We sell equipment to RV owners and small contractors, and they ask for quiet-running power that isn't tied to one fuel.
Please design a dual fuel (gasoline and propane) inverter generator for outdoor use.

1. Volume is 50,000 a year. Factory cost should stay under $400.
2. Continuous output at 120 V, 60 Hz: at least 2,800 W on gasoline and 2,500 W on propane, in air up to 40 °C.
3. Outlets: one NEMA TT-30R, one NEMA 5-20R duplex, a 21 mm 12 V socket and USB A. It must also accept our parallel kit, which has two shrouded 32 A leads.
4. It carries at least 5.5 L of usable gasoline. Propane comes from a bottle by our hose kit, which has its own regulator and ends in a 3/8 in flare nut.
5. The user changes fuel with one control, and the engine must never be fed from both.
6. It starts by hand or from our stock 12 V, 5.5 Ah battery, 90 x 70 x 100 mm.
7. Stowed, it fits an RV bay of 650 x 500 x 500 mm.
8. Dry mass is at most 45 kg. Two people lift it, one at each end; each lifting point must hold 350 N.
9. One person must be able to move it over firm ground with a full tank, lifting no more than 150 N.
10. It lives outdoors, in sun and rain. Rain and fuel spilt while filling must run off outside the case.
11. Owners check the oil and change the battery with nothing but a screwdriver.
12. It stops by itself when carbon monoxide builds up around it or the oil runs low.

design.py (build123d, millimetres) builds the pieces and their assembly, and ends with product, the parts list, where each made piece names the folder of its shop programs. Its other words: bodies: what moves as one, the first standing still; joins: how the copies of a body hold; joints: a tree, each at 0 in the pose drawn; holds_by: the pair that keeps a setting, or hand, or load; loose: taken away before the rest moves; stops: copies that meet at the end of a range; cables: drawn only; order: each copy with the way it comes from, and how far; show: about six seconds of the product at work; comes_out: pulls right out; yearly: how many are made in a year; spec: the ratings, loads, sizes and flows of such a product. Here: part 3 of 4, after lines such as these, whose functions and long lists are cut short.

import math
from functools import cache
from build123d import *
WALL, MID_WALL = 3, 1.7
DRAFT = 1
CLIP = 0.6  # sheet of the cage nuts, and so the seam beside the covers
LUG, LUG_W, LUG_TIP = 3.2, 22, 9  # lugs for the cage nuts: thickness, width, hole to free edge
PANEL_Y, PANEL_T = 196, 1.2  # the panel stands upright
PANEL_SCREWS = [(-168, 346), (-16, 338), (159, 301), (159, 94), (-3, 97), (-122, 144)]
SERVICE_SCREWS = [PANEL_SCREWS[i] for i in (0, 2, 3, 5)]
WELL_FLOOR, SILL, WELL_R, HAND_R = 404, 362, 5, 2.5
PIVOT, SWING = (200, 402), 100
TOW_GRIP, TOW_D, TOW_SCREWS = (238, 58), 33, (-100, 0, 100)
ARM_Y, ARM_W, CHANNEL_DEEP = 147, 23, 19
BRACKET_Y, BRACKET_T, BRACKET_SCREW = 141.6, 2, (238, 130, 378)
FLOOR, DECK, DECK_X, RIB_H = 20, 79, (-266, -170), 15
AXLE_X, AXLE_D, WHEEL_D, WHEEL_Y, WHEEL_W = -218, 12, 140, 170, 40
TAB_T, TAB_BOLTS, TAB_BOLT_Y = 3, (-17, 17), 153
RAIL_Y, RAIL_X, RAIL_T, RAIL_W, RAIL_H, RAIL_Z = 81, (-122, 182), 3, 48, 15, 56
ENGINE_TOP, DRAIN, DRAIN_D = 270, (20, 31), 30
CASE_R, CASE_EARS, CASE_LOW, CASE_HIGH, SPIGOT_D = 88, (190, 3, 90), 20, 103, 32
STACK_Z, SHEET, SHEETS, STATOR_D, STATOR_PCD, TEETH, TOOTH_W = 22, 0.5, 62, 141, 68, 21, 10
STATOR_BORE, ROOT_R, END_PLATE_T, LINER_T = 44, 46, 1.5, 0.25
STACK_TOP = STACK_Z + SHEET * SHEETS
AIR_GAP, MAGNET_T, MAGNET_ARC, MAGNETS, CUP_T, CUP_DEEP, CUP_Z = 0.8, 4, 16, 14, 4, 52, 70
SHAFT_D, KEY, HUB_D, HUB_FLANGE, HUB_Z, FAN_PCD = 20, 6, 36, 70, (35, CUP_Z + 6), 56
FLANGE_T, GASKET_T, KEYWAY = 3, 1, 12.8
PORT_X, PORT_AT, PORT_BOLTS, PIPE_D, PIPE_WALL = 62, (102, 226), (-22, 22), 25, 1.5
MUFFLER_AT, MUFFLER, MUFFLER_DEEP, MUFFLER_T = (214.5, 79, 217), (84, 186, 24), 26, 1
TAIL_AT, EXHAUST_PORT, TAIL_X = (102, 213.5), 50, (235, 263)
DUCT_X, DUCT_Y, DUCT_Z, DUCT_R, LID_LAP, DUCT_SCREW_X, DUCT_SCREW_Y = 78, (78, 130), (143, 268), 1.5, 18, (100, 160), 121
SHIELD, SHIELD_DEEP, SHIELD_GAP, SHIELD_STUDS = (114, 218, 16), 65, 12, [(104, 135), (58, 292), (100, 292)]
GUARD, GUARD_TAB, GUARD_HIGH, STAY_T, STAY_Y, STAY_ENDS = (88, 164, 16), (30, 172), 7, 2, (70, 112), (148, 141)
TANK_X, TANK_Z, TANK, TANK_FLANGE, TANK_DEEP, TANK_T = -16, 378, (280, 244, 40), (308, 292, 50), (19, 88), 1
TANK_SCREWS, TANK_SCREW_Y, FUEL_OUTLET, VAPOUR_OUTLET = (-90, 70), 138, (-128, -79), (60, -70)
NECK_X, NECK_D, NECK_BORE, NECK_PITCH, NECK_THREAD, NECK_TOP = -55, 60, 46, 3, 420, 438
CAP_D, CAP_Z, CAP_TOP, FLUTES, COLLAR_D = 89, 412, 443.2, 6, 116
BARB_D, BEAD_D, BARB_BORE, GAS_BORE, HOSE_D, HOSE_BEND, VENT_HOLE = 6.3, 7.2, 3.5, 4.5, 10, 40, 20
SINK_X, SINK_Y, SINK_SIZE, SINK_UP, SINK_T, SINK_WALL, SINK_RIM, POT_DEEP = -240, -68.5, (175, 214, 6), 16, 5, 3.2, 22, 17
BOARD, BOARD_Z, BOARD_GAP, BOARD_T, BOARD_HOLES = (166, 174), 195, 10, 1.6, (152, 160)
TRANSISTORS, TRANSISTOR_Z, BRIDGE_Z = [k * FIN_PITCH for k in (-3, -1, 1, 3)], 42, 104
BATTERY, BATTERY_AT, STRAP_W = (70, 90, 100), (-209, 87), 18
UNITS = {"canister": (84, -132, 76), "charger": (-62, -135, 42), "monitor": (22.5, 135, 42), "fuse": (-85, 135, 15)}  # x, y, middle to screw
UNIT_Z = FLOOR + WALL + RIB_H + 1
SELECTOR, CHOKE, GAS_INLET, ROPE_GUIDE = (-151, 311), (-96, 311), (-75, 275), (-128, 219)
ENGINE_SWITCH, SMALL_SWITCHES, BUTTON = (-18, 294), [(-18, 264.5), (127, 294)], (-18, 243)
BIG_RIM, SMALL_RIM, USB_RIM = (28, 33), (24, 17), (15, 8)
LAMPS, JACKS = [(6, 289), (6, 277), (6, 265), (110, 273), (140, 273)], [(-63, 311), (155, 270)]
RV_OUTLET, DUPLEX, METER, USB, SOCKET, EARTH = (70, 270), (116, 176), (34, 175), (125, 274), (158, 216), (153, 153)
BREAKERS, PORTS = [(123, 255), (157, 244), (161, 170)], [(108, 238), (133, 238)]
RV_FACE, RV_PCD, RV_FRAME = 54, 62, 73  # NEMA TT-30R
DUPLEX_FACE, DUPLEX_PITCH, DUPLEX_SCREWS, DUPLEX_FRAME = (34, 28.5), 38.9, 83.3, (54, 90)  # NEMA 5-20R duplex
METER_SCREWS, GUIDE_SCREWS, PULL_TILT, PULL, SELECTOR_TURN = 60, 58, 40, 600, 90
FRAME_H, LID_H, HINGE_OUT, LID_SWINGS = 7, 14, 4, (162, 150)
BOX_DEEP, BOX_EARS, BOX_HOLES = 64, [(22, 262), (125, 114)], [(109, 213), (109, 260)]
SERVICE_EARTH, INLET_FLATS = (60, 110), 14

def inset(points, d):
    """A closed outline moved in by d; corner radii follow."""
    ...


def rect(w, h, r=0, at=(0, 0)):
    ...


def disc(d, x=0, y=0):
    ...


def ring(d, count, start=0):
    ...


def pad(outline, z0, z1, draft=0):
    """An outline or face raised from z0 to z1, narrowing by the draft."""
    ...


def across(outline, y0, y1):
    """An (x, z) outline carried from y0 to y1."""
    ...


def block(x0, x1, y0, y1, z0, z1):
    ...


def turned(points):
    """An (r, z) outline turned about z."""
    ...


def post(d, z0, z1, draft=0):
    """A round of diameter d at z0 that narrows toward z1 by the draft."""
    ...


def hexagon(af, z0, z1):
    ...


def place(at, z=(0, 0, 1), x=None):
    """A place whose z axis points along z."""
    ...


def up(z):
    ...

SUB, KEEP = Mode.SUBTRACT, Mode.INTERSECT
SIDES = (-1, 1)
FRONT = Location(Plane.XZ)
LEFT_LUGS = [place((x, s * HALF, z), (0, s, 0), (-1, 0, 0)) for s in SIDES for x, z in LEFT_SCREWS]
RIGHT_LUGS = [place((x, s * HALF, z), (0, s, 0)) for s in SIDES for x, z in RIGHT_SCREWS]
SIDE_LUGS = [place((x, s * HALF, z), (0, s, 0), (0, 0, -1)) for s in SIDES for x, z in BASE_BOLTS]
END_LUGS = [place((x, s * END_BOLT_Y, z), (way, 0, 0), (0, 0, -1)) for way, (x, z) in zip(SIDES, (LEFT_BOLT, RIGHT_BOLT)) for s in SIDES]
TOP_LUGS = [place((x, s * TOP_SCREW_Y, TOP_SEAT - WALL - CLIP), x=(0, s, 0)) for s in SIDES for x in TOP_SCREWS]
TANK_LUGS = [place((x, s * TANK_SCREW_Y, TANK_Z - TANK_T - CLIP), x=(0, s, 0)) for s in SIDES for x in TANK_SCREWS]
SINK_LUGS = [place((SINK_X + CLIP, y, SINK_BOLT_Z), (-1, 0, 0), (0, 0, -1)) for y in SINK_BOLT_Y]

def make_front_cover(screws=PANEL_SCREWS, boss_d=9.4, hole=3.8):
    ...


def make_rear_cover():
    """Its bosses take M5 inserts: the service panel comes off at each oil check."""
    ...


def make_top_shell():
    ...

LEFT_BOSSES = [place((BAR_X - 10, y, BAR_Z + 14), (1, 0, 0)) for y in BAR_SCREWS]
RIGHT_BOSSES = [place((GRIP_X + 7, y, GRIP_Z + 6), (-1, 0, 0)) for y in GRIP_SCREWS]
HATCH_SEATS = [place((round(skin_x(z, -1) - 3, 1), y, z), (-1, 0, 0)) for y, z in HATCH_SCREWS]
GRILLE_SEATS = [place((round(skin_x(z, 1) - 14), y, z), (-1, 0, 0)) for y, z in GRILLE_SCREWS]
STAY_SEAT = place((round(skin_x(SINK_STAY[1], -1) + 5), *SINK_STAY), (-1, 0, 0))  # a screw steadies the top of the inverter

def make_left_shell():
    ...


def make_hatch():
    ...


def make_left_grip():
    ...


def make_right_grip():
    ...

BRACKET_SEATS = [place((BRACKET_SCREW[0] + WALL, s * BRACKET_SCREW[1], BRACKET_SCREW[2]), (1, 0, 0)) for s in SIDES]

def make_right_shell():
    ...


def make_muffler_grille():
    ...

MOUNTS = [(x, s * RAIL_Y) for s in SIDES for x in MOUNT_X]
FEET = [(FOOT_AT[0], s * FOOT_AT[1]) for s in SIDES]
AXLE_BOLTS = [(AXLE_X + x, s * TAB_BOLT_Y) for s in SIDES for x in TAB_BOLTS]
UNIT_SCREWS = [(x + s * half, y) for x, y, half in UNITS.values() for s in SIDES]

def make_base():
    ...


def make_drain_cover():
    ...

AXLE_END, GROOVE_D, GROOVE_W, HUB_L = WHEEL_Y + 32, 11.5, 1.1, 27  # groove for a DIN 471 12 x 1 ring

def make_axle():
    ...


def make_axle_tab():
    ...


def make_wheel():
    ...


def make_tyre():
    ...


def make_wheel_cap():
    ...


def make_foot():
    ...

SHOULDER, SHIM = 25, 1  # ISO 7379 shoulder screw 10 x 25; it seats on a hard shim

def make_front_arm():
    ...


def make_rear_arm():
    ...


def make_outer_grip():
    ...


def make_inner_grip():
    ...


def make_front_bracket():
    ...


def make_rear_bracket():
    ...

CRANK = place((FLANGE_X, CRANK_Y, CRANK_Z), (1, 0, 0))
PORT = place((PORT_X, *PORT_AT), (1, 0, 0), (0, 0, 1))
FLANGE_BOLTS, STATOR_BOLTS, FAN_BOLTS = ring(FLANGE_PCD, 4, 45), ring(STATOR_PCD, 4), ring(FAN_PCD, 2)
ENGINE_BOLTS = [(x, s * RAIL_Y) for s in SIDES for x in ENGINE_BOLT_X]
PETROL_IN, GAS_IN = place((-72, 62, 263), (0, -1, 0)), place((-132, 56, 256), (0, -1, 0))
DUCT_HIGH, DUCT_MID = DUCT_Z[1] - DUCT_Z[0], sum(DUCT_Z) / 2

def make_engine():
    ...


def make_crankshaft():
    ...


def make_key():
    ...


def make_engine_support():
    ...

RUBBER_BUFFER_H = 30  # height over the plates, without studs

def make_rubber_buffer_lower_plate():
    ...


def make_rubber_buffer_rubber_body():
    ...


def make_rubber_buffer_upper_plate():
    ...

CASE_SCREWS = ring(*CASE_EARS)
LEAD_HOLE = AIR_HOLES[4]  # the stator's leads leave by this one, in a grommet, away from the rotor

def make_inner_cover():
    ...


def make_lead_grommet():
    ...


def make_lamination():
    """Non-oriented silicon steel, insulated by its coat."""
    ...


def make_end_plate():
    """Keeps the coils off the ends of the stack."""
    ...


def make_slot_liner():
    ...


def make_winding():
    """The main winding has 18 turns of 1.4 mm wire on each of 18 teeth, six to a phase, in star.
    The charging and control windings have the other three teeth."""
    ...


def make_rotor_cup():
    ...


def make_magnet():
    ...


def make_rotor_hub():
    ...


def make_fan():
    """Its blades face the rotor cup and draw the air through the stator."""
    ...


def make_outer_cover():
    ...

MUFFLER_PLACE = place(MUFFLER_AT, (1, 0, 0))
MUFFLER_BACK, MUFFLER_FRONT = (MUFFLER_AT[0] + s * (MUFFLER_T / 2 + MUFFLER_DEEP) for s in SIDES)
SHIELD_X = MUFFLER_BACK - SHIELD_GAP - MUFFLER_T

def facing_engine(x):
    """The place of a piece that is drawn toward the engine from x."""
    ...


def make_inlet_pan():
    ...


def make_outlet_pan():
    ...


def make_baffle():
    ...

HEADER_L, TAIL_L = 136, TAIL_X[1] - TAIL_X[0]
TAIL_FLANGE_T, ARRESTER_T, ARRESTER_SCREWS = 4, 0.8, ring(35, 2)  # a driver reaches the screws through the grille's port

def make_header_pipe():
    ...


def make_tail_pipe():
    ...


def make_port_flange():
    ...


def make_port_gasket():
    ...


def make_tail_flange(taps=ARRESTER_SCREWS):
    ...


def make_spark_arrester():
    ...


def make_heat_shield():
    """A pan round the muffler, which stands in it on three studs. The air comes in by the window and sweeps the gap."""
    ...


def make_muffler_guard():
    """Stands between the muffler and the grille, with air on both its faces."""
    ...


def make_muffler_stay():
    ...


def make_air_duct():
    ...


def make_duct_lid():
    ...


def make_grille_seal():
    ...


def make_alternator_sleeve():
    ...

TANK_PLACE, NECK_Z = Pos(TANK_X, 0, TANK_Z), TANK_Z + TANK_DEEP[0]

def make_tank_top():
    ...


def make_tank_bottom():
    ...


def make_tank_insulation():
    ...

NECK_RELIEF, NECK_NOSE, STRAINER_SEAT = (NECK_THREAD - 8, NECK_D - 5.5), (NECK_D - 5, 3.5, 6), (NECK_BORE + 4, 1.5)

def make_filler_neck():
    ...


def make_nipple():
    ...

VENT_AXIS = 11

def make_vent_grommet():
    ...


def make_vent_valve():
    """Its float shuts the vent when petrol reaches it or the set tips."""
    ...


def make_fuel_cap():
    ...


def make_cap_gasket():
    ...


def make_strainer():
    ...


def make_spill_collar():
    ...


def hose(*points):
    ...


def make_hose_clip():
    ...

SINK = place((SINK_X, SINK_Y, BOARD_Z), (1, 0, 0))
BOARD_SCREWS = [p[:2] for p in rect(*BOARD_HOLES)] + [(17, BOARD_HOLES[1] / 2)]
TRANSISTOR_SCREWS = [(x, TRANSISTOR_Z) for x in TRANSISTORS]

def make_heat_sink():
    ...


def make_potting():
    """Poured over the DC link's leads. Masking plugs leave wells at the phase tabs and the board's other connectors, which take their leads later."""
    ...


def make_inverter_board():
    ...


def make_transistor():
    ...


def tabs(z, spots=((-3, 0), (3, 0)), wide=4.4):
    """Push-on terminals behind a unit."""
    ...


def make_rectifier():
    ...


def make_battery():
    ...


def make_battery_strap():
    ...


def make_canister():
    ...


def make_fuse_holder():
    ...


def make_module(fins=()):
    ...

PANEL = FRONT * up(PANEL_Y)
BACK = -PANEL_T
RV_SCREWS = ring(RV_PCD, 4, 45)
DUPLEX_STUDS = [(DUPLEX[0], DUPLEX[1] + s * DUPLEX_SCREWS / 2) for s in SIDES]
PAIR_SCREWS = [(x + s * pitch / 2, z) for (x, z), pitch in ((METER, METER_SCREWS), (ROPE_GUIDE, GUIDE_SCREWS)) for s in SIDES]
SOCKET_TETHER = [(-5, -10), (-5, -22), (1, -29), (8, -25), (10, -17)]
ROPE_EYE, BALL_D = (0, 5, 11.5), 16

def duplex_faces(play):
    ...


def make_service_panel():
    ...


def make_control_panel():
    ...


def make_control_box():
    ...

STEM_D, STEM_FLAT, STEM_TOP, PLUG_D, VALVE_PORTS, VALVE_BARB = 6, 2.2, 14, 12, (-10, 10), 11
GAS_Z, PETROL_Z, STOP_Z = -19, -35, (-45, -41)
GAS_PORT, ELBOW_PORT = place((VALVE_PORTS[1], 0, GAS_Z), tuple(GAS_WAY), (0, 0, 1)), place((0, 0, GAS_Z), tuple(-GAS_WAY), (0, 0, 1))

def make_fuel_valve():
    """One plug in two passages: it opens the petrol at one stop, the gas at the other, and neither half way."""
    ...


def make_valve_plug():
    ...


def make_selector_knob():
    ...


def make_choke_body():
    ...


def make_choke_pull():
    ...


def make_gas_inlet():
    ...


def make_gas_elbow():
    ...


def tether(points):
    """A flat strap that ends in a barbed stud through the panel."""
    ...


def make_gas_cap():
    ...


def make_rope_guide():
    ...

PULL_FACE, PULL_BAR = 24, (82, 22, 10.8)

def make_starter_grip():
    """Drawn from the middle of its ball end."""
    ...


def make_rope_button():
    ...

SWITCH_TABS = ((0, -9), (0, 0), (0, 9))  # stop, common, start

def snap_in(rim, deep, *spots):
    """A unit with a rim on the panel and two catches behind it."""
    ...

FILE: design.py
def switch_housing(rim):
    with BuildPart() as housing:
        add(snap_in(rim, 16, SWITCH_TABS))
        add(pad(rect(rim[0] - 6, rim[1] - 5), -6, 2), mode=SUB)
    return housing.part

def rocker(rim, ends):
    with BuildPart() as key:
        h = rim[1] / 2 - 3.3
        add(Plane.YZ * pad([(-h, -1.5), (h, -1.5), (h, ends[0]), (0, 2.6), (-h, ends[1])], 3.05 - rim[0] / 2, rim[0] / 2 - 3.05))
    return key.part


def boot(rim, high):
    """A soft cover that grips a unit's rim."""
    with BuildPart() as cover:
        add([pad(rect(rim[0] + 4, rim[1] + 4, 2), 0, 3), pad(rect(rim[0] + 1.6, rim[1] + 1.6, 2), 3, high, 6)])
        add([pad(rect(rim[0] - 0.6, rim[1] - 0.6, 1), 0, 2.1), pad(rect(rim[0] - 1.6, rim[1] - 1.6, 1), 2, high - 1.2)], mode=SUB)
    return cover.part


def make_big_boot():
    return boot(BIG_RIM, 7.5)


def make_small_boot():
    return boot(SMALL_RIM, 7)


def make_usb_cover():
    return boot(USB_RIM, 5)


def make_usb_socket():
    with BuildPart() as socket:
        add(snap_in(USB_RIM, 22))
        add(pad(rect(12.5, 5.1), -9, 2), mode=SUB)  # USB A
    return socket.part


CLOSE = ((-1.8, 0), (1.8, 0))


def round_unit(*section, deep, bore=None):
    """A round fitting from its (r, z) section, with two tabs behind."""
    with BuildPart() as piece:
        add([turned([*section, (section[-1][0], -deep), (0, -deep)]), *(tabs(-deep, CLOSE, 2) if section[-1][0] < 5 else tabs(-deep))])
        if bore:
            add(post(bore[0], -bore[1], 10), mode=SUB)
    return piece.part


def make_lamp():
    return round_unit((0, 3), (3.2, 3, 2), (3.2, 0), (2.55, 0), (2.55, BACK), (3, BACK), (2.55, -5), deep=14)


def make_button():
    return round_unit((0, 5), (6, 5, 1), (6, 3), (8.5, 3), (10, 1.5), (10, 0), (8, 0), deep=20)


def make_jack():
    return round_unit((0, 6), (4.5, 6), (4.5, 0), (4, 0), deep=14, bore=(5.6, 4)) + (hexagon(14, 0, 3) - post(8, 0, 3))


def make_port():
    return round_unit((0, 2), (7.5, 2), (7.5, 0), (6, 0), deep=24, bore=(8, 14))


def make_socket():
    return round_unit((0, 2), (12.8, 2), (12.8, 0), (11.7, 0), (11.7, BACK), (12.3, BACK), (11.7, -6), deep=36, bore=(21, 32))  # SAE J563 12 V socket


def make_breaker():
    with BuildPart() as breaker:
        add([pad(rect(22, 14, 1), BACK, -32), post(10, BACK, 8), post(6, 8, 14), *tabs(-32)])
    return breaker.part


def make_breaker_boot():
    with BuildPart() as cover:
        add(turned([(9, 0), (10.8, 0), (10.6, 6), (7, 9), (6, 17, 1.5), (0, 17), (0, 15.5), (4.7, 15.5), (5.5, 8.3), (9, 5.2)]))
    return cover.part


def make_port_cover():
    with BuildPart() as cover:
        add([post(16, 0, 3.5, 8), pad(rect(24, 6, 1), 0, 2), post(8.3, -4, 0)])
        add(post(5, 3.5, -2, 2), mode=SUB)
    return cover.part


def make_socket_cover():
    with BuildPart() as cover:
        add([pad(rect(28.6, 28.6, 10), 0, 6), tether(SOCKET_TETHER)])
        add([post(25, 0, 2.1), post(21, 0, 3.8), post(17, 5.3, 6) - post(14, 5, 6)], mode=SUB)
    return cover.part


def make_meter():
    with BuildPart() as meter:
        add([pad(rect(72, 38, 10), 0, 3), pad(rect(49, 29, 0.6), 0, -20), *tabs(-20)])
        add([pad(rect(49, 28), 2.4, 3), pad(rect(26, 15, 0, (-3, 0)), 1.2, 3), *(Pos(s * METER_SCREWS / 2, 0) * post(4.5, 0, 3) for s in SIDES)], mode=SUB)
        add(Pos(16, 0) * post(6, 2, 4.5))
    return meter.part


OUTLET_TABS = ((-8, 0), (8, 0), (0, 9))  # live, neutral, earth


def make_rv_outlet():
    with BuildPart() as outlet:
        add([post(RV_FACE, 4, -30), post(RV_PCD + 8, BACK, BACK - 8), *tabs(-30, OUTLET_TABS)])
        add([Pos(s * 10.5, -5) * Rot(0, 0, s * 30) * block(-1.4, 1.4, -6.8, 6.8, -20, 4) for s in SIDES] + [Pos(0, 14) * post(7.5, -24, 4)], mode=SUB)
        add([Pos(*at) * post(3, BACK, BACK - 8) for at in RV_SCREWS], mode=SUB)
    return outlet.part

def make_duplex():
    with BuildPart() as outlet:
        add([pad(rect(34, 68, 2), BACK, -24), pad(rect(16, DUPLEX_SCREWS + 11, 3), BACK, BACK - 2.5), *(pad(f, BACK, 4) for f in duplex_faces(0)), *tabs(-24, OUTLET_TABS)])
        with Locations((0, -DUPLEX_PITCH / 2), (0, DUPLEX_PITCH / 2)):
            add([block(-7.4, -5.3, -1.3, 7.3, -16, 4), block(-12, -6, 2, 4, -16, 4), block(5.3, 7.4, -0.5, 6.5, -16, 4), Pos(0, -8.9) * post(5.2, -18, 4)], mode=SUB)
        add([post(3, 0, -11), *(Pos(0, s * DUPLEX_SCREWS / 2) * post(6, 0, -5) for s in SIDES)], mode=SUB)
    return outlet.part


RV_OUTLINE = ring(RV_FRAME / math.cos(math.pi / 8), 8, 22.5)

DUPLEX_OUTLINE = [(i * x, j * y) for i, j in ((1, 1), (-1, 1), (-1, -1), (1, -1)) for x, y in [(DUPLEX_FRAME[0] / 2, DUPLEX_FRAME[1] / 2 - 8), (DUPLEX_FRAME[0] / 2 - 8, DUPLEX_FRAME[1] / 2)][::i * j]]
HINGES = [place((0, high / 2 + HINGE_OUT, (FRAME_H + LID_H) / 2), (1, 0, 0)) for high in (RV_FRAME, DUPLEX_FRAME[1])]


def outlet_frame(outline, room, hinge, holes):
    y = hinge.position.Y
    with BuildPart() as frame:
        add(pad(outline, 0, FRAME_H, DRAFT))
        ear = Plane.YZ * pad([(y - 5.5, 0), (y + 3.5, 0), (y + 3.2, LID_H, 3), (y - 3.2, LID_H, 3), (y - 3.4, FRAME_H - 1), (y - 5.5, FRAME_H - 1)], -11, 11)
        add([ear & pad(rect(2.9, 20, 0, (s * 8.65, y)), 0, LID_H + 1, 0.6) for s in SIDES])
        add([room, hinge * post(1.99, -11, 11), *holes], mode=SUB)
    return frame.part


def make_rv_frame():
    return outlet_frame(RV_OUTLINE, post(RV_FRAME - 4.4, FRAME_H, 2, DRAFT), HINGES[0], [post(RV_FACE + 0.6, 0, 2), *(Pos(*at) * post(3.3, 0, 2) for at in RV_SCREWS)])


def make_duplex_frame():
    return outlet_frame(DUPLEX_OUTLINE, pad(inset(DUPLEX_OUTLINE, 2.2), FRAME_H, 2, DRAFT), HINGES[1], [post(3.3, 0, 2), *(pad(f, 0, 2) for f in duplex_faces(0.3))])


def outlet_lid(plan, hinge):
    y = hinge.position.Y
    with BuildPart() as lid:
        add(pad(plan(0.6), FRAME_H, LID_H, 18))
        add(Plane.YZ * pad([(y - 7, FRAME_H), (y + 2.4, FRAME_H), (y + 2.3, LID_H - 1, 2.2), (y - 7, LID_H - 1)], -8, 8) & pad(rect(14, 20, 0, (0, y)), FRAME_H, LID_H, DRAFT))
        add(pad(rect(18, 14, 2, (0, 0.5 - y)), FRAME_H, FRAME_H + 2.2))  # thumb tab
        add([block(-8, 8, -y - k, 1.2 - y - k, FRAME_H + 2, FRAME_H + 3) for k in (-0.5, 2.2, 4.9)])
        add([pad(plan(2.8), FRAME_H, LID_H - 2.2, 18), hinge * post(2.25, -8, 8), post(39, LID_H - 0.6, LID_H) - post(34, 0, LID_H)], mode=SUB)
    return lid.part


def make_rv_lid():
    return outlet_lid(lambda w: disc(RV_FRAME - 2 * w), HINGES[0])


def make_duplex_lid():
    return outlet_lid(lambda w: inset(DUPLEX_OUTLINE, w), HINGES[1])


# Standard parts

PAN_HEADS = {3: (5.6, 2.4), 4: (8, 3.1), 4.2: (8, 3.5), 4.8: (9.1, 4), 5: (9.5, 3.7), 6: (12, 4.6)}
HEXAGONS = {4: (7, 3.2), 5: (8, 4.7), 6: (10, 5.2), 8: (13, 6.8), 14: (21, 12.8)}
FLANGES = {4: (10, 4.6), 6: (14.2, 6), 8: (17.9, 8), 14: (29.9, 14)}
THIN_NUTS = {8: (13, 4), 10: (16, 5), 12: (18, 6), 16: (24, 8), 25: (32, 6)}


def pan_screw(d, length):
    across_head, high = PAN_HEADS[d]
    tip = 0.8 * d if d % 1 else 0.12 * d
    with BuildPart() as screw:
        add(turned([(0, -length), (0.1 * d if d % 1 else 0.38 * d, -length), (d / 2, tip - length), (d / 2, 0), (across_head / 2, 0), (across_head / 2, high, high * 0.55), (0, high)]))
        add([Rot(0, 0, a) * across([(-0.5 * d, high), (0, high * 0.2), (0.5 * d, high)], -0.1 * d, 0.1 * d) for a in (0, 90)], mode=SUB)
    return screw.part


def cap_screw(d, length, head=None, shoulder=0):
    across_head, high = head or (1.5 * d + 1, d)
    with BuildPart() as screw:
        add([post(across_head, 0, high), post(d, 0, -length), *([post(d + 1.97, 0, -shoulder)] if shoulder else [])])
        add(hexagon(5, high / 2, high), mode=SUB)
    return screw.part


def bolt(d, length, flange=True):
    with BuildPart() as screw:
        add([post(d, 0, -length), *([hexagon(HEXAGONS[d][0], 0, FLANGES[d][1] + 0.1), post(FLANGES[d][0], 0, 1.1)] if flange else [hexagon(HEXAGONS[d][0], 0, 0.7 * d)])])
    return screw.part


def nut(d, sizes=HEXAGONS, flange=False):
    with BuildPart() as piece:
        add([hexagon(sizes[d][0], 0, FLANGES[d][1]), post(FLANGES[d][0], 0, 1.1)] if flange else hexagon(sizes[d][0], 0, sizes[d][1]))
        add(post(d, 0, 20), mode=SUB)
    return piece.part


def washer(bore, outside, t):
    return post(outside, 0, t) - post(bore, 0, t)


def cage_nut(d):
    """A sprung clip with a threaded barrel, pushed over a lug."""
    with BuildPart() as clip:
        add(across([(7, CLIP), (-LUG_TIP - CLIP, CLIP), (-LUG_TIP - CLIP, -LUG - CLIP), (7, -LUG - CLIP), (7, -LUG), (-LUG_TIP, -LUG), (-LUG_TIP, 0), (7, 0)], -6.5, 6.5))
        add(post(d + 2.5, -LUG - CLIP, -8))
        add([post(d, -8, -LUG), post(d + 1, 0, CLIP)], mode=SUB)
    return clip.part


def make_circlip():
    with BuildPart() as clip:
        add([Pos(0, 0.4) * post(14.4, 0, 1), block(-5, 5, -7.4, -3, 0, 1)])
        add([post(GROOVE_D, 0, 1), block(-1.6, 1.6, -10, 0, 0, 1)], mode=SUB)
    return clip.part


def make_hinge_pin():
    with BuildPart() as pin:
        add(turned([(0, 0), (1, 0), (1, 19.8), (0.8, 20), (0, 20)]))
        with PolarLocations(0.99, 6):  # knurl
            add(post(0.2, 0.2, 2.6))
    return pin.part


def make_gland():
    with BuildPart() as gland:
        add([hexagon(30, 0, 7.2), post(25.8, 7, 12), hexagon(30, 12, 24), post(29, 24, 30, 25), post(25, 0, -9)])
        add(post(17, -9, 30), mode=SUB)
    return gland.part


def make_muffler_stud():
    with BuildPart() as stud:
        add(post(7.1, 0, SHIELD_GAP))
        add(post(5, SHIELD_GAP - 9, SHIELD_GAP), mode=SUB)
    return stud.part


# Places

DOWN = Rot(180, 0, 0)
WHEELS = [place((AXLE_X, s * WHEEL_Y, WHEEL_D / 2), (0, s, 0)) * Rot(0, 0, 22) for s in SIDES]
TOW = place((TOW_GRIP[0], 0, TOW_GRIP[1]), (math.cos(math.radians(10)), 0, math.sin(math.radians(10))))
NIPPLE_AT, VENT_DOWN = Pos(*FUEL_OUTLET, TANK_Z - TANK_DEEP[1]) * DOWN, (12, -158)
VENT_AT = place((*VAPOUR_OUTLET, NECK_Z), x=(VENT_DOWN[0] - VAPOUR_OUTLET[0], VENT_DOWN[1] - VAPOUR_OUTLET[1], 0))
DUCT_SCREWS = [place((x, DUCT_SCREW_Y, z + s * MUFFLER_T), (0, 0, s)) for s, z in zip(SIDES, DUCT_Z) for x in DUCT_SCREW_X]
TAIL = place((TAIL_X[0], *TAIL_AT), (1, 0, 0))
PULL_AT = PANEL * Pos(*ROPE_GUIDE) * Pos(ROPE_EYE) * Rot(-PULL_TILT, 0, 0)
COVER_SCREWS = [at * up(CLIP + WALL) for at in LEFT_LUGS + RIGHT_LUGS + TOP_LUGS]
REAR_PANEL = FRONT * up(-PANEL_Y)
SERVICE_STUD = REAR_PANEL * Pos(*SERVICE_EARTH, PANEL_T)


def on_panel(spots, z=0, behind=False):
    return [PANEL * Pos(*at, z) * (DOWN if behind else up(0)) for at in spots]


MOUNT_TOPS = [place((*at, FLOOR + WALL + RUBBER_BUFFER_H), (0, 0, -1)) for at in MOUNTS]  # studs upward


def sideways(at, y, way=1):
    """On both sides of the middle plane, looking outward, or inward with way -1."""
    return [place((at[0], s * y, at[1]), (0, s * way, 0)) for s in SIDES]


def spot(at, x=0, y=0, z=0):
    return [round(v, 2) for v in (at * Pos(x, y, z)).position]


def back(at, deep, x=0, y=0):
    """A point behind a fitting of the control panel."""
    return spot(PANEL * Pos(*at), x, y, -deep)


GAS_OUT, VALVE_OUT, VALVE_IN = (back(SELECTOR, -z, x, -VALVE_BARB - 1) for x, z in ((VALVE_PORTS[0], GAS_Z), *((x, PETROL_Z) for x in VALVE_PORTS)))
CANISTER = Pos(*UNITS["canister"][:2], UNIT_Z)
HOSES = {
    # Those to the engine hang in a loop and a double bend, so that it can rock. The propane's pressure regulator sits on the bottle's hose.
    "Tank hose": [spot(NIPPLE_AT, z=3), (*FUEL_OUTLET, 230), (*VALVE_IN[:2], 230), VALVE_IN],
    "Petrol hose": [VALVE_OUT, (*VALVE_OUT[:2], 230), (VALVE_OUT[0], -66, 258), spot(PETROL_IN, z=45), spot(PETROL_IN, z=1)],
    "Inlet hose": [spot(PANEL * Pos(*GAS_INLET) * ELBOW_PORT, z=6.5), spot(PANEL * Pos(*SELECTOR) * GAS_PORT, z=11)],
    "Gas hose": [GAS_OUT, (*GAS_OUT[:2], 210), (GAS_OUT[0], -50, 243), spot(GAS_IN, z=50), spot(GAS_IN, z=1)],
    "Vapour hose": [spot(VENT_AT, 11, 0, VENT_AXIS), (*VENT_DOWN, NECK_Z + VENT_AXIS), (*VENT_DOWN, 200), spot(CANISTER, -50, 0, 95), spot(CANISTER, -50, 0, 49)]}
HOSE_CLIPS = [place(a, tuple((Vector(b) - Vector(a)).normalized())) * up(2) for path in HOSES.values() for a, b in (path[:2], path[:-3:-1])]

if __name__ == "__main__":
    def many(piece, places):
        return [at * piece for at in places]

    pan_m4, flange_m6, nut_m6, nut_m8 = pan_screw(4, 14), bolt(6, 16), nut(6, flange=True), nut(8, flange=True)
    tapper, long_tapper, cage_m5, cage_m6 = pan_screw(4.2, 13), pan_screw(4.8, 16), cage_nut(5), cage_nut(6)
    assembly = Compound(children=[
        Location() * make_base(),  # Base-1
        Pos(*DRAIN, FLOOR) * DOWN * make_drain_cover(),  # Drain cover-1
        place((AXLE_X, 0, WHEEL_D / 2), (0, 1, 0)) * make_axle(),  # Axle-1
        *many(make_axle_tab(), [Pos(AXLE_X, s * TAB_BOLT_Y, DECK - TAB_T) for s in SIDES]),  # Axle tab
        *many(flange_m6, [Pos(*at, DECK - TAB_T) * DOWN for at in AXLE_BOLTS] + [Pos(*at, FLOOR - 5) * DOWN for at in FEET]),  # Chassis bolt
        *many(nut_m6, [Pos(*at, DECK + WALL) for at in AXLE_BOLTS] + [Pos(*at, FLOOR + WALL) for at in FEET]),  # Chassis nut
        *many(make_foot(), [Pos(*at, FLOOR) for at in FEET]),  # Foot
        *many(washer(13, 24, 2.5), [at * up(-2.7) for at in WHEELS]),  # Wheel washer
        *many(make_wheel(), WHEELS),  # Wheel
        *many(make_tyre(), WHEELS),  # Tyre
        *many(washer(12.05, 18, 1), [at * up(HUB_L + 0.25) for at in WHEELS]),  # Wheel shim
        *many(make_circlip(), [at * up(HUB_L + 1.35) for at in WHEELS]),  # Circlip
        *many(make_wheel_cap(), [at * up(WHEEL_W - 0.5) for at in WHEELS]),  # Wheel cap
        *many(make_rubber_buffer_lower_plate(), MOUNT_TOPS),  # Mount stud plate
        *many(make_rubber_buffer_rubber_body(), MOUNT_TOPS),  # Mount rubber
        *many(make_rubber_buffer_upper_plate(), MOUNT_TOPS),  # Mount nut plate
        *many(washer(8.4, 16, 1.6), [Pos(*at, FLOOR) * DOWN for at in MOUNTS]),  # Mount washer
        *many(bolt(8, 12, False), [Pos(*at, FLOOR - 1.6) * DOWN for at in MOUNTS]),  # Mount bolt
        *many(nut_m8, [Pos(*at, RAIL_Z + STAY_T * (at == MOUNTS[-1])) for at in MOUNTS]),  # Mount nut
        *many(make_engine_support(), [Pos(0, s * RAIL_Y, RAIL_Z) * DOWN for s in SIDES]),  # Engine support
        Location() * make_engine(),  # Engine-1
        CRANK * make_crankshaft(),  # Crankshaft-1
        *many(bolt(8, 25), [Pos(*at, RAIL_Z - RAIL_T) * DOWN for at in ENGINE_BOLTS]),  # Engine bolt
        *many(nut_m8, [Pos(*at, RAIL_Z + 12) for at in ENGINE_BOLTS]),  # Engine nut
        CRANK * make_inner_cover(),  # Inner alternator cover-1
        CRANK * Pos(*LEAD_HOLE) * make_lead_grommet(),  # Lead grommet-1
        *many(bolt(8, 16), [CRANK * Pos(*at, 4) for at in FLANGE_BOLTS]),  # Alternator bolt
        *many(make_lamination(), [CRANK * up(STACK_Z + k * SHEET) for k in range(SHEETS)]),  # Stator lamination
        *many(make_end_plate(), [CRANK * up(z) for z in (STACK_Z - END_PLATE_T, STACK_TOP)]),  # Stator end plate
        *many(make_slot_liner(), [CRANK * Rot(0, 0, 360 * k / TEETH) for k in range(TEETH)]),  # Slot liner
        CRANK * make_winding(),  # Stator winding-1
        *many(cap_screw(6, 45), [CRANK * Pos(*at, STACK_TOP) for at in STATOR_BOLTS]),  # Stator bolt
        CRANK * make_key(),  # Key-1
        CRANK * make_rotor_hub(),  # Rotor hub-1
        CRANK * up(CUP_Z - CUP_DEEP) * make_rotor_cup(),  # Rotor cup-1
        *many(make_magnet(), [CRANK * Rot(0, 0, 360 * k / MAGNETS) for k in range(MAGNETS)]),  # Magnet
        CRANK * up(HUB_Z[1]) * nut(14, flange=True),  # Rotor nut-1
        CRANK * up(HUB_Z[1]) * make_fan(),  # Fan-1
        *many(bolt(6, 10), [CRANK * Pos(*at, HUB_Z[1] + WALL) for at in FAN_BOLTS]),  # Fan screw
        CRANK * up(CASE_LOW) * make_outer_cover(),  # Outer alternator cover-1
        *many(long_tapper, [CRANK * Pos(*at, CASE_LOW + WALL) for at in CASE_SCREWS]),  # Alternator screw
        Location() * make_alternator_sleeve(),  # Alternator sleeve-1
        PORT * make_port_gasket(),  # Exhaust gasket-1
        PORT * up(GASKET_T) * make_port_flange(),  # Exhaust flange-1
        PORT * up(GASKET_T + 1) * make_header_pipe(),  # Header pipe-1
        *many(flange_m6, [PORT * Pos(x, 0, GASKET_T + FLANGE_T) for x in PORT_BOLTS]),  # Exhaust bolt
        facing_engine(MUFFLER_BACK + MUFFLER_DEEP) * make_inlet_pan(),  # Muffler inlet pan-1
        MUFFLER_PLACE * up(-MUFFLER_T / 2) * make_baffle(),  # Muffler baffle-1
        MUFFLER_PLACE * up(MUFFLER_T / 2) * make_outlet_pan(),  # Muffler outlet pan-1
        facing_engine(MUFFLER_FRONT + GUARD_HIGH) * make_muffler_guard(),  # Muffler guard-1
        *many(make_muffler_stud(), [place((MUFFLER_BACK, *at), (-1, 0, 0)) for at in SHIELD_STUDS]),  # Muffler stud
        facing_engine(SHIELD_X + SHIELD_DEEP) * make_heat_shield(),  # Heat shield-1
        Location() * make_muffler_stay(),  # Muffler stay-1
        *many(pan_screw(5, 8), [place((SHIELD_X - STAY_T * (at == SHIELD_STUDS[0]), *at), (-1, 0, 0)) for at in SHIELD_STUDS]),  # Shield screw
        place((0, DUCT_Y[0], DUCT_MID), (0, 1, 0)) * make_air_duct(),  # Air duct-1
        place((0, DUCT_Y[1] + MUFFLER_T, DUCT_MID), (0, -1, 0)) * make_duct_lid(),  # Duct lid-1
        *many(pan_screw(4.2, 9.5), DUCT_SCREWS),  # Duct screw
        Location() * make_grille_seal(),  # Grille seal-1
        TAIL * make_tail_pipe(),  # Tail pipe-1
        TAIL * up(TAIL_L) * make_spark_arrester(),  # Spark arrester-1
        TAIL * up(TAIL_L - TAIL_FLANGE_T) * make_tail_flange(),  # Tail flange-1
        *many(pan_screw(4, 5), [TAIL * Pos(*at, TAIL_L + ARRESTER_T) for at in ARRESTER_SCREWS]),  # Arrester screw
        SINK * make_heat_sink(),  # Heat sink-1
        *many(make_transistor(), [SINK * Pos(*at) for at in TRANSISTOR_SCREWS]),  # Transistor
        *many(pan_screw(3, 12), [SINK * Pos(*at, 5) for at in TRANSISTOR_SCREWS]),  # Transistor screw
        SINK * Pos(0, BRIDGE_Z) * make_rectifier(),  # Rectifier-1
        SINK * Pos(0, BRIDGE_Z, 8) * pan_m4,  # Rectifier screw-1
        SINK * up(BOARD_GAP) * make_inverter_board(),  # Inverter board-1

        *many(pan_screw(4, 8), [SINK * Pos(*at, BOARD_GAP + BOARD_T) for at in BOARD_SCREWS]),  # Board screw
        SINK * make_potting(),  # Potting-1
        *many(flange_m6, [at * up(CLIP + SINK_T) for at in SINK_LUGS]),  # Inverter bolt
        STAY_SEAT * long_tapper,  # Inverter screw-1

        Pos(*BATTERY_AT, DECK + WALL) * make_battery(),  # Battery-1
        Pos(*BATTERY_AT, DECK + WALL) * make_battery_strap(),  # Battery strap-1
        CANISTER * make_canister(),  # Canister-1
        Pos(*UNITS["charger"][:2], UNIT_Z) * make_module((-20, -15, -10, 10, 15, 20)),  # Charger-1
        Pos(*UNITS["monitor"][:2], UNIT_Z) * make_module(),  # CO sensor-1
        Pos(*UNITS["fuse"][:2], UNIT_Z) * make_fuse_holder(),  # Battery fuse-1
        *many(long_tapper, [Pos(*at, UNIT_Z + WALL) for at in UNIT_SCREWS]),  # Unit screw
        *many(cage_m5, LEFT_LUGS + RIGHT_LUGS + TOP_LUGS),  # Cage nut M5
        *many(cage_m6, SIDE_LUGS + END_LUGS + TANK_LUGS + SINK_LUGS),  # Cage nut M6
        *many(pan_screw(5, 14), COVER_SCREWS),  # Cover screw
        *many(flange_m6, [at * up(CLIP + WALL) for at in SIDE_LUGS + END_LUGS]),  # Cover bolt
        Location() * make_left_shell(),  # Left shell-1
        Location() * make_left_grip(),  # Left grip-1
        Location() * make_hatch(),  # Hatch-1
        *many(tapper, HATCH_SEATS),  # Hatch screw
        *many(tapper, [at * up(WALL) for at in LEFT_BOSSES + RIGHT_BOSSES]),  # Grip screw
        Location() * make_right_shell(),  # Right shell-1
        Location() * make_right_grip(),  # Right grip-1
        Location() * make_muffler_grille(),  # Muffler grille-1
        *many(tapper, [at * up(2.5) for at in GRILLE_SEATS]),  # Grille screw
        FRONT * make_front_arm(),  # Front arm-1
        FRONT * make_rear_arm(),  # Rear arm-1
        TOW * make_outer_grip(),  # Outer tow grip-1
        TOW * DOWN * make_inner_grip(),  # Inner tow grip-1
        *many(tapper, [TOW * DOWN * Pos(x, 0, WALL) for x in TOW_SCREWS]),  # Tow grip screw
        *many(nut(6) + washer(6, 9.4, 7), [TOW * place((s * (ARM_Y - 3.5), 0, 0), (-s, 0, 0), (0, 0, 1)) for s in SIDES]),  # Arm nut
        *many(cap_screw(6, 30), sideways(TOW_GRIP, ARM_Y + ARM_W - 7)),  # Arm bolt
        Location() * make_front_bracket(),  # Front pivot bracket-1
        Location() * make_rear_bracket(),  # Rear pivot bracket-1
        *many(washer(8.05, 14, SHIM), sideways(PIVOT, BRACKET_Y)),  # Pivot shim
        *many(cap_screw(8, SHOULDER + 13, (16, 7), SHOULDER), sideways(PIVOT, BRACKET_Y + SHIM + SHOULDER)),  # Pivot screw
        *many(nut_m8, sideways(PIVOT, BRACKET_Y - BRACKET_T, -1)),  # Pivot nut
        *many(flange_m6, BRACKET_SEATS),  # Bracket screw
        *many(nut_m6, [at * up(-WALL - BRACKET_T) * DOWN for at in BRACKET_SEATS]),  # Bracket nut
        FRONT * make_front_cover(),  # Front cover-1
        FRONT * make_rear_cover(),  # Rear cover-1
        TANK_PLACE * make_tank_top(),  # Tank top-1
        TANK_PLACE * DOWN * make_tank_bottom(),  # Tank bottom-1
        TANK_PLACE * DOWN * up(TANK_DEEP[1]) * make_tank_insulation(),  # Tank insulation-1
        Pos(NECK_X, 0, NECK_Z) * make_filler_neck(),  # Filler neck-1
        NIPPLE_AT * make_nipple(),  # Nipple-1
        VENT_AT * make_vent_grommet(),  # Vent grommet-1
        VENT_AT * make_vent_valve(),  # Roll-over valve-1
        *many(pan_screw(6, 12), [at * up(CLIP + 2 * TANK_T) for at in TANK_LUGS]),  # Tank screw
        Location() * make_top_shell(),  # Top shell-1
        Pos(NECK_X, 0, WELL_FLOOR) * make_spill_collar(),  # Spill collar-1
        Pos(NECK_X, 0, NECK_TOP - STRAINER_SEAT[1]) * make_strainer(),  # Strainer-1
        Pos(NECK_X, 0, NECK_TOP) * make_cap_gasket(),  # Cap gasket-1
        Pos(NECK_X, 0, CAP_Z) * make_fuel_cap(),  # Fuel cap-1
        Location() * hose(*HOSES["Tank hose"]),  # Tank hose-1
        Location() * hose(*HOSES["Petrol hose"]),  # Petrol hose-1
        Location() * hose(*HOSES["Inlet hose"]),  # Inlet hose-1
        Location() * hose(*HOSES["Gas hose"]),  # Gas hose-1
        Location() * hose(*HOSES["Vapour hose"]),  # Vapour hose-1
        *many(make_hose_clip(), HOSE_CLIPS),  # Hose clip
        REAR_PANEL * make_service_panel(),  # Service panel-1
        PANEL * make_control_panel(),  # Control panel-1
        *many(pan_screw(4.8, 13), on_panel(PANEL_SCREWS)),  # Panel screw
        *many(post(6, 0, -8) - post(5, 0, -8), [REAR_PANEL * Pos(*at, PANEL_T) * DOWN for at in SERVICE_SCREWS]),  # Service insert
        *many(pan_screw(5, 10), [REAR_PANEL * Pos(*at) * DOWN for at in SERVICE_SCREWS]),  # Service screw
        *many(post(4, 0, 11) + post(5.5, 0, 1), on_panel(DUPLEX_STUDS + BOX_EARS, BACK, True) + [SERVICE_STUD]),  # Weld stud
        *many(nut(4, flange=True), on_panel(DUPLEX_STUDS + BOX_EARS, BACK - 2.5, True) + [SERVICE_STUD * up(1)]),  # Stud nut
        PANEL * up(BACK) * make_control_box(),  # Control box-1
        *many(make_gland(), on_panel(BOX_HOLES, BACK - BOX_DEEP, True)),  # Cable gland
        *many(nut(25, THIN_NUTS), on_panel(BOX_HOLES, BACK - BOX_DEEP + 2)),  # Gland nut
        PANEL * Pos(*SELECTOR) * make_fuel_valve(),  # Fuel valve-1
        PANEL * Pos(*SELECTOR) * make_valve_plug(),  # Valve plug-1
        PANEL * Pos(*SELECTOR) * Rot(0, 0, -45) * make_selector_knob(),  # Selector knob-1
        PANEL * Pos(*SELECTOR, STEM_TOP + 2) * pan_screw(3, 8),  # Knob screw-1
        PANEL * Pos(*CHOKE) * make_choke_body(),  # Choke cable-1
        PANEL * Pos(*CHOKE) * make_choke_pull(),  # Choke pull-1
        *many(nut(12, THIN_NUTS), on_panel([SELECTOR]) + on_panel([CHOKE, *PORTS], BACK, True)),  # Panel nut M12
        PANEL * Pos(*GAS_INLET) * make_gas_inlet(),  # Gas inlet-1
        PANEL * Pos(*GAS_INLET) * make_gas_elbow(),  # Gas elbow-1
        PANEL * Pos(*GAS_INLET) * make_gas_cap(),  # Gas inlet cap-1
        PANEL * Pos(*BUTTON) * make_button(),  # Battery button-1
        *many(nut(16, THIN_NUTS), on_panel([GAS_INLET, BUTTON], BACK, True)),  # Panel nut M16
        PANEL * Pos(*ENGINE_SWITCH) * switch_housing(BIG_RIM),  # Engine switch-1
        PANEL * Pos(*ENGINE_SWITCH) * rocker(BIG_RIM, (3.3, 3.3)),  # Engine switch rocker-1
        PANEL * Pos(*ENGINE_SWITCH) * make_big_boot(),  # Engine switch boot-1
        *many(rocker(SMALL_RIM, (2.4, 3.4)) + snap_in(SMALL_RIM, 14), on_panel(SMALL_SWITCHES)),  # Rocker switch
        *many(make_small_boot(), on_panel(SMALL_SWITCHES)),  # Switch boot
        *many(make_lamp(), on_panel(LAMPS)),  # Lamp
        *many(make_jack(), on_panel(JACKS)),  # Charging jack
        *many(nut(8, THIN_NUTS), on_panel(JACKS, BACK, True)),  # Panel nut M8
        PANEL * Pos(*BREAKERS[0]) * make_breaker(),  # Breaker-1
        PANEL * Pos(*BREAKERS[1]) * make_breaker(),  # DC breaker-1
        PANEL * Pos(*BREAKERS[2]) * make_breaker(),  # RV breaker-1
        *many(nut(10, THIN_NUTS), on_panel(BREAKERS)),  # Panel nut M10
        *many(make_breaker_boot(), on_panel(BREAKERS)),  # Breaker boot
        *many(make_port(), on_panel(PORTS)),  # Parallel port
        *many(make_port_cover(), on_panel(PORTS, 2)),  # Port cover
        PANEL * Pos(*USB) * make_usb_socket(),  # USB socket-1
        PANEL * Pos(*USB) * make_usb_cover(),  # USB cover-1
        PANEL * Pos(*SOCKET) * make_socket(),  # DC socket-1
        PANEL * Pos(*SOCKET) * make_socket_cover(),  # DC socket cover-1
        PANEL * Pos(*METER) * make_meter(),  # Meter-1
        PANEL * Pos(*ROPE_GUIDE) * make_rope_guide(),  # Rope guide-1
        *many(pan_m4, on_panel(PAIR_SCREWS[:2], 3) + on_panel(PAIR_SCREWS[2:], 2.5)),  # Fitting screw
        *many(nut(4, flange=True), on_panel(PAIR_SCREWS, BACK, True)),  # Fitting nut
        PULL_AT * make_starter_grip(),  # Starter grip-1
        PULL_AT * up(PULL_FACE - 3) * make_rope_button(),  # Rope button-1
        PANEL * Pos(*RV_OUTLET) * make_rv_outlet(),  # RV outlet-1
        PANEL * Pos(*RV_OUTLET) * make_rv_frame(),  # RV outlet frame-1
        PANEL * Pos(*RV_OUTLET) * make_rv_lid(),  # RV outlet lid-1
        PANEL * Pos(*DUPLEX) * make_duplex(),  # Duplex outlet-1
        PANEL * Pos(*DUPLEX) * make_duplex_frame(),  # Duplex frame-1
        PANEL * Pos(*DUPLEX) * make_duplex_lid(),  # Duplex lid-1
        *many(pan_screw(3, 10), [PANEL * Pos(*RV_OUTLET) * Pos(*at, 2) for at in RV_SCREWS] + on_panel([DUPLEX], 2)),  # Outlet screw
        *many(make_hinge_pin(), [at * hinge * up(-10) for at, hinge in zip(on_panel([RV_OUTLET, DUPLEX]), HINGES)]),  # Hinge pin
        PANEL * Pos(*EARTH, BACK) * DOWN * bolt(5, 16, False),  # Earth bolt-1
        *many(washer(5.3, 10, 0.6), on_panel([EARTH]) + on_panel([EARTH], 5.3)),  # Earth washer
        *many(nut(5), on_panel([EARTH], 0.6) + on_panel([EARTH], 5.9)),  # Earth nut
    ])


# Product data


def n(name, first=1, last=None):
    """Names of copies."""
    return [f"{name}-{k}" for k in range(first, (last or first) + 1)]


def one(*names):
    return [name + "-1" for name in names]


def made(material, finish, folders):
    return {name: {"folder": folder, "material": material, "finish": finish} for name, folder in folders.items()}


def thread(d, pitch, z0, z1, male=True, at=Location(), x=0, y=0):
    return {"male": male, "d": d, "pitch": pitch, "from": spot(at, x, y, z0), "to": spot(at, x, y, z1)}


def bought(name, material, finish, grams, *threads, **more):
    return {"bought": name, "material": material, "finish": finish, "grams": grams, **({"threads": list(threads)} if threads else {}), **more}


def flange_bolt(d, length, lock=""):
    return bought(f"hex flange bolt M{d} x {length}, class 8.8, zinc plated, DIN 6921{lock}", "steel, class 8.8", "zinc steel", round(d * d * (length + 3 * d) / 150), thread(d, PITCH[d], -2, -length))


def flange_nut(d):
    return bought(f"serrated flange nut M{d}, class 8, zinc plated, DIN 6923", "steel, class 8", "zinc steel", round(d ** 2.6 / 33, 1), thread(d, PITCH[d], 0, FLANGES[d][1], False))


def put(copies, way=None, travel=60, **more):
    return {"put": copies.split(", ") if isinstance(copies, str) else copies, **({"from": list(way), "travel": travel} if way else {}), **more}


def group(name, steps, way, travel):
    return [{"group": name, "steps": steps}, put("@" + name, way, travel)]


def clipped(name, places, first=1):
    """Cage nuts, each pushed over its lug's edge."""
    return [put(n(name, first + k), [round(-v) for v in at.x_axis.direction], 20) for k, at in enumerate(places)]


def mount(k):
    return put([f"Mount {part}-{k}" for part in ("stud plate", "rubber", "nut plate")], NZ)


def hinge(name, at, axis, **more):
    return {"name": name, "type": "hinge", "on": "frame", "moves": name, "at": at, "axis": list(axis), **more}


PATCH = ", with locking patch"
PITCH = {3: 0.5, 4: 0.7, 5: 0.8, 6: 1, 8: 1.25, 14: 2}
PX, NX, PY, NY, PZ, NZ = (1, 0, 0), (-1, 0, 0), (0, 1, 0), (0, -1, 0), (0, 0, 1), (0, 0, -1)
DARK, GREY, RUBBER = "#83878d plastic", "#d4d6d9 plastic", "#45474a rubber"
ENGINE = ("dual fuel generator engine 193 cc, 4.1 kW, with recoil and electric starter, blower and shroud, carburettor with fuel cut-off solenoid, pulse pump, vacuum gas valve, throttle stepper, air cleaner, "
          "low-oil shut-off and ignition speed limiter at 3800 rpm")
VALVE, CHOKE_CABLE, SWITCH = "dual fuel selector valve, petrol or propane, quarter turn, 6 mm barbs, with sealed switch closed only within 15 degrees of the petrol stop", "push-pull choke cable with friction bush", "snap-in engine switch, off-run-start, 12 V 16 A"
GLAND, MOUNT = "cable gland M25 x 1.5, nylon, with multi-hole seal", "rubber buffer mount 30 x 30 M8, stud 20 mm and tapped hole"
STANDARD = {
    "ISO7045 M3x8": ["Knob screw"], "ISO7045 M3x10": ["Outlet screw"], "ISO7045 M3x12": ["Transistor screw"], "ISO7045 M4x8": ["Board screw"], "ISO7045 M4x14": ["Rectifier screw", "Fitting screw"],
    "ISO7045 M5x14": ["Cover screw"], "ISO7045 M5x10": ["Service screw"], "INSERT M5x8": ["Service insert"], "TAPPING 4.2x9.5": ["Duct screw"],
    "ISO7045 M6x12": ["Tank screw"], "ISO4762 M6x30": ["Arm bolt"], "ISO7040 M6": ["Arm nut"],
    "ISO4017 M5x16": ["Earth bolt"], "TAPPING 4.2x13": ["Hatch screw", "Grip screw", "Grille screw", "Tow grip screw"],
    "TAPPING 4.8x16": ["Alternator screw", "Inverter screw", "Unit screw"], "TAPPING 4.8x13": ["Panel screw"], "ISO4032 M5": ["Earth nut"],
    "ISO4035 M8x0.75": ["Panel nut M8"], "ISO4035 M10x0.75": ["Panel nut M10"], "ISO4035 M12x1": ["Panel nut M12"], "ISO4035 M16x1": ["Panel nut M16"],
    "ISO7089 M8": ["Mount washer"], "ISO7089 M12": ["Wheel washer"]}
PIECES = {
    # The outer plastics are UV-stabilised grades
    **made("PP", DARK, {"Base": "base", "Top shell": "top_shell", "Left shell": "left_shell", "Right shell": "right_shell", "Hatch": "hatch"}),
    **made("PP", GREY, {"Front cover": "front_cover", "Rear cover": "rear_cover", "Wheel": "wheel", "Wheel cap": "wheel_cap"}),
    **made("PA6-GF30", DARK, {"Muffler grille": "muffler_grille", "Front arm": "front_arm", "Rear arm": "rear_arm", "Outer tow grip": "outer_grip", "Inner tow grip": "inner_grip", "Fan": "fan",
                               "Outer alternator cover": "outer_cover", "Rope guide": "rope_guide", "Selector knob": "selector_knob", "Left grip": "left_grip", "Right grip": "right_grip"}),
    **made("PA6", DARK, {"Fuel cap": "fuel_cap", "Starter grip": "starter_grip", "Rope button": "rope_button"}),
    **made("PC-ABS V0", DARK, {"Control box": "control_box", "RV outlet frame": "rv_frame", "RV outlet lid": "rv_lid", "Duplex frame": "duplex_frame", "Duplex lid": "duplex_lid"}),
    **made("TPE", RUBBER, {"Tyre": "tyre"}),
    **made("rubber NBR", RUBBER, {"Spill collar": "spill_collar", "Cap gasket": "cap_gasket", "Gas inlet cap": "gas_cap", "Foot": "foot"}),
    **made("rubber EPDM", RUBBER, {"Engine switch boot": "big_boot", "Switch boot": "small_boot", "USB cover": "usb_cover", "Breaker boot": "breaker_boot", "Port cover": "port_cover", "DC socket cover": "socket_cover"}),
    **made("rubber EPDM", RUBBER, {"Alternator sleeve": "alternator_sleeve"}),
    **made("silicone", RUBBER, {"Grille seal": "grille_seal"}),
    **made("card", "red plastic", {"Stator end plate": "end_plate"}),
    **made("felt", "grey felt", {"Tank insulation": "tank_insulation"}),
    **made("steel DC01", "#eeeff0 paint", {"Control panel": "control_panel", "Service panel": "service_panel"}),
    **made("steel DC01", "black paint", {"Tank top": "tank_top", "Tank bottom": "tank_bottom"}),
    **made("steel DC01", "zinc steel", {"Engine support": "engine_support", "Front pivot bracket": "front_bracket", "Rear pivot bracket": "rear_bracket", "Rotor cup": "rotor_cup", "Axle tab": "axle_tab"}),
    **made("electrical steel M400-50A", "steel", {"Stator lamination": "lamination"}),
    **made("mild steel S235", "zinc steel", {"Axle": "axle", "Rotor hub": "rotor_hub"}),
    **made("mild steel S235", "black paint", {"Filler neck": "filler_neck", "Nipple": "nipple"}),

    **made("stainless steel 304", "stainless steel", {"Muffler inlet pan": "inlet_pan", "Muffler outlet pan": "outlet_pan", "Muffler baffle": "baffle", "Heat shield": "heat_shield",
                                                      "Header pipe": "header_pipe", "Tail pipe": "tail_pipe", "Exhaust flange": "port_flange", "Tail flange": "tail_flange",
                                                      "Muffler guard": "muffler_guard", "Muffler stay": "muffler_stay", "Air duct": "air_duct", "Duct lid": "duct_lid"}),
    **made("copper", "copper", {"Exhaust gasket": "port_gasket"}),
    **made("aluminium A380", "aluminium", {"Inner alternator cover": "inner_cover", "Heat sink": "heat_sink"}),
    **made("FR4", "green plastic", {"Inverter board": "inverter_board"}),
    **{name: {"bought": size} for size, names in STANDARD.items() for name in names},
    **{name: flange_bolt(6, 16) for name in ("Chassis bolt", "Bracket screw")}, "Engine bolt": flange_bolt(8, 25), "Exhaust bolt": flange_bolt(6, 16, ", serrated"),
    **{name: flange_bolt(6, 16, PATCH) for name in ("Cover bolt", "Inverter bolt")}, "Alternator bolt": flange_bolt(8, 16, PATCH), "Fan screw": flange_bolt(6, 10, PATCH),
    "Stator bolt": bought("socket cap screw M6 x 45, class 8.8" + PATCH, "steel, class 8.8", "zinc steel", 12, thread(6, 1, -21, -45)),
    "Mount bolt": bought("hexagon bolt M8 x 12, class 8.8" + PATCH, "steel, class 8.8", "zinc steel", 10, thread(8, 1.25, 0, -12)),
    "Arrester screw": bought("pan head screw M4 x 5, stainless A2", "stainless steel", "stainless steel", 1, thread(4, 0.7, 0, -5)),
    "Earth washer": bought("toothed lock washer M5, DIN 6797", "spring steel", "zinc steel", 0.2),
    "Hinge pin": bought("knurled pin 2 x 20, stainless", "stainless steel", "stainless steel", 0.5),

    "Cable gland": bought(GLAND, "PA6", GREY, 19, thread(25, 1.5, 0, -9)), "Gland nut": bought("locknut M25 x 1.5, nylon", "PA6", GREY, 3, thread(25, 1.5, 0, 6, False)),
    **{name: flange_nut(d) for name, d in (("Stud nut", 4), ("Fitting nut", 4), ("Chassis nut", 6), ("Bracket nut", 6), ("Mount nut", 8), ("Engine nut", 8), ("Pivot nut", 8), ("Rotor nut", 14))},
    **{f"Cage nut M{d}": bought(f"clip-on cage nut M{d}", "spring steel", "zinc steel", 3, thread(d, PITCH[d], -LUG, -8, False)) for d in (5, 6)},
    **{name: bought("petrol and propane hose 6 x 10, NBR", "rubber NBR", RUBBER, 20, tube=HOSE_D) for name in HOSES},
    "Hose clip": bought("spring hose clip 10 mm", "spring steel", "zinc steel", 1, flexible=True),
    "Circlip": bought("retaining ring for a 12 mm shaft, DIN 471", "spring steel", "blackened steel", 0.5, flexible=True),
    "Wheel shim": bought("shim ring 12 x 18 x 1, steel, DIN 988", "steel", "zinc steel", 1),
    "Pivot shim": bought("shim ring 8 x 14 x 1, steel, DIN 988", "steel", "zinc steel", 0.8),
    "Key": bought("parallel key 6 x 6 x 30, DIN 6885", "steel C45", "steel", 8),
    "Pivot screw": bought("shoulder screw 10 x 25, M8, ISO 7379, 12.9", "alloy steel 12.9", "blackened steel", 30, thread(8, 1.25, -SHOULDER, -SHOULDER - 13)),
    "Weld stud": bought("capacitor-discharge stud M4, 11 long", "steel", "copper", 1, thread(4, 0.7, 1, 11)),
    "Muffler stud": bought("tapped weld stud M5, 7.1 x 12, stainless, ISO 13918", "stainless steel 304", "stainless steel", 3, thread(5, 0.8, SHIELD_GAP, SHIELD_GAP - 9, False)),
    "Shield screw": bought("pan head screw M5 x 8, stainless A2, serrated", "stainless steel", "stainless steel", 2.5, thread(5, 0.8, 0, -8)),
    "Slot liner": bought("slot liner, aramid paper 0.25, class H", "aramid paper", "white plastic", 0.3, flexible=True),
    "Potting": bought("potting compound, silicone, UL 94 V-0", "silicone", "black rubber", 600),
    "Drain cover": bought("hole plug 30 mm, flat head 35, panel 0.8 to 3.2", "PA66", "black plastic", 2.7),
    "Roll-over valve": bought("roll-over tank vent valve with float and relief, 16 mm, elbow with 6 mm barb", "acetal (POM)", "white plastic", 9),
    "Vent grommet": bought("tank grommet 16 x 20, NBR", "rubber NBR", RUBBER, 2),
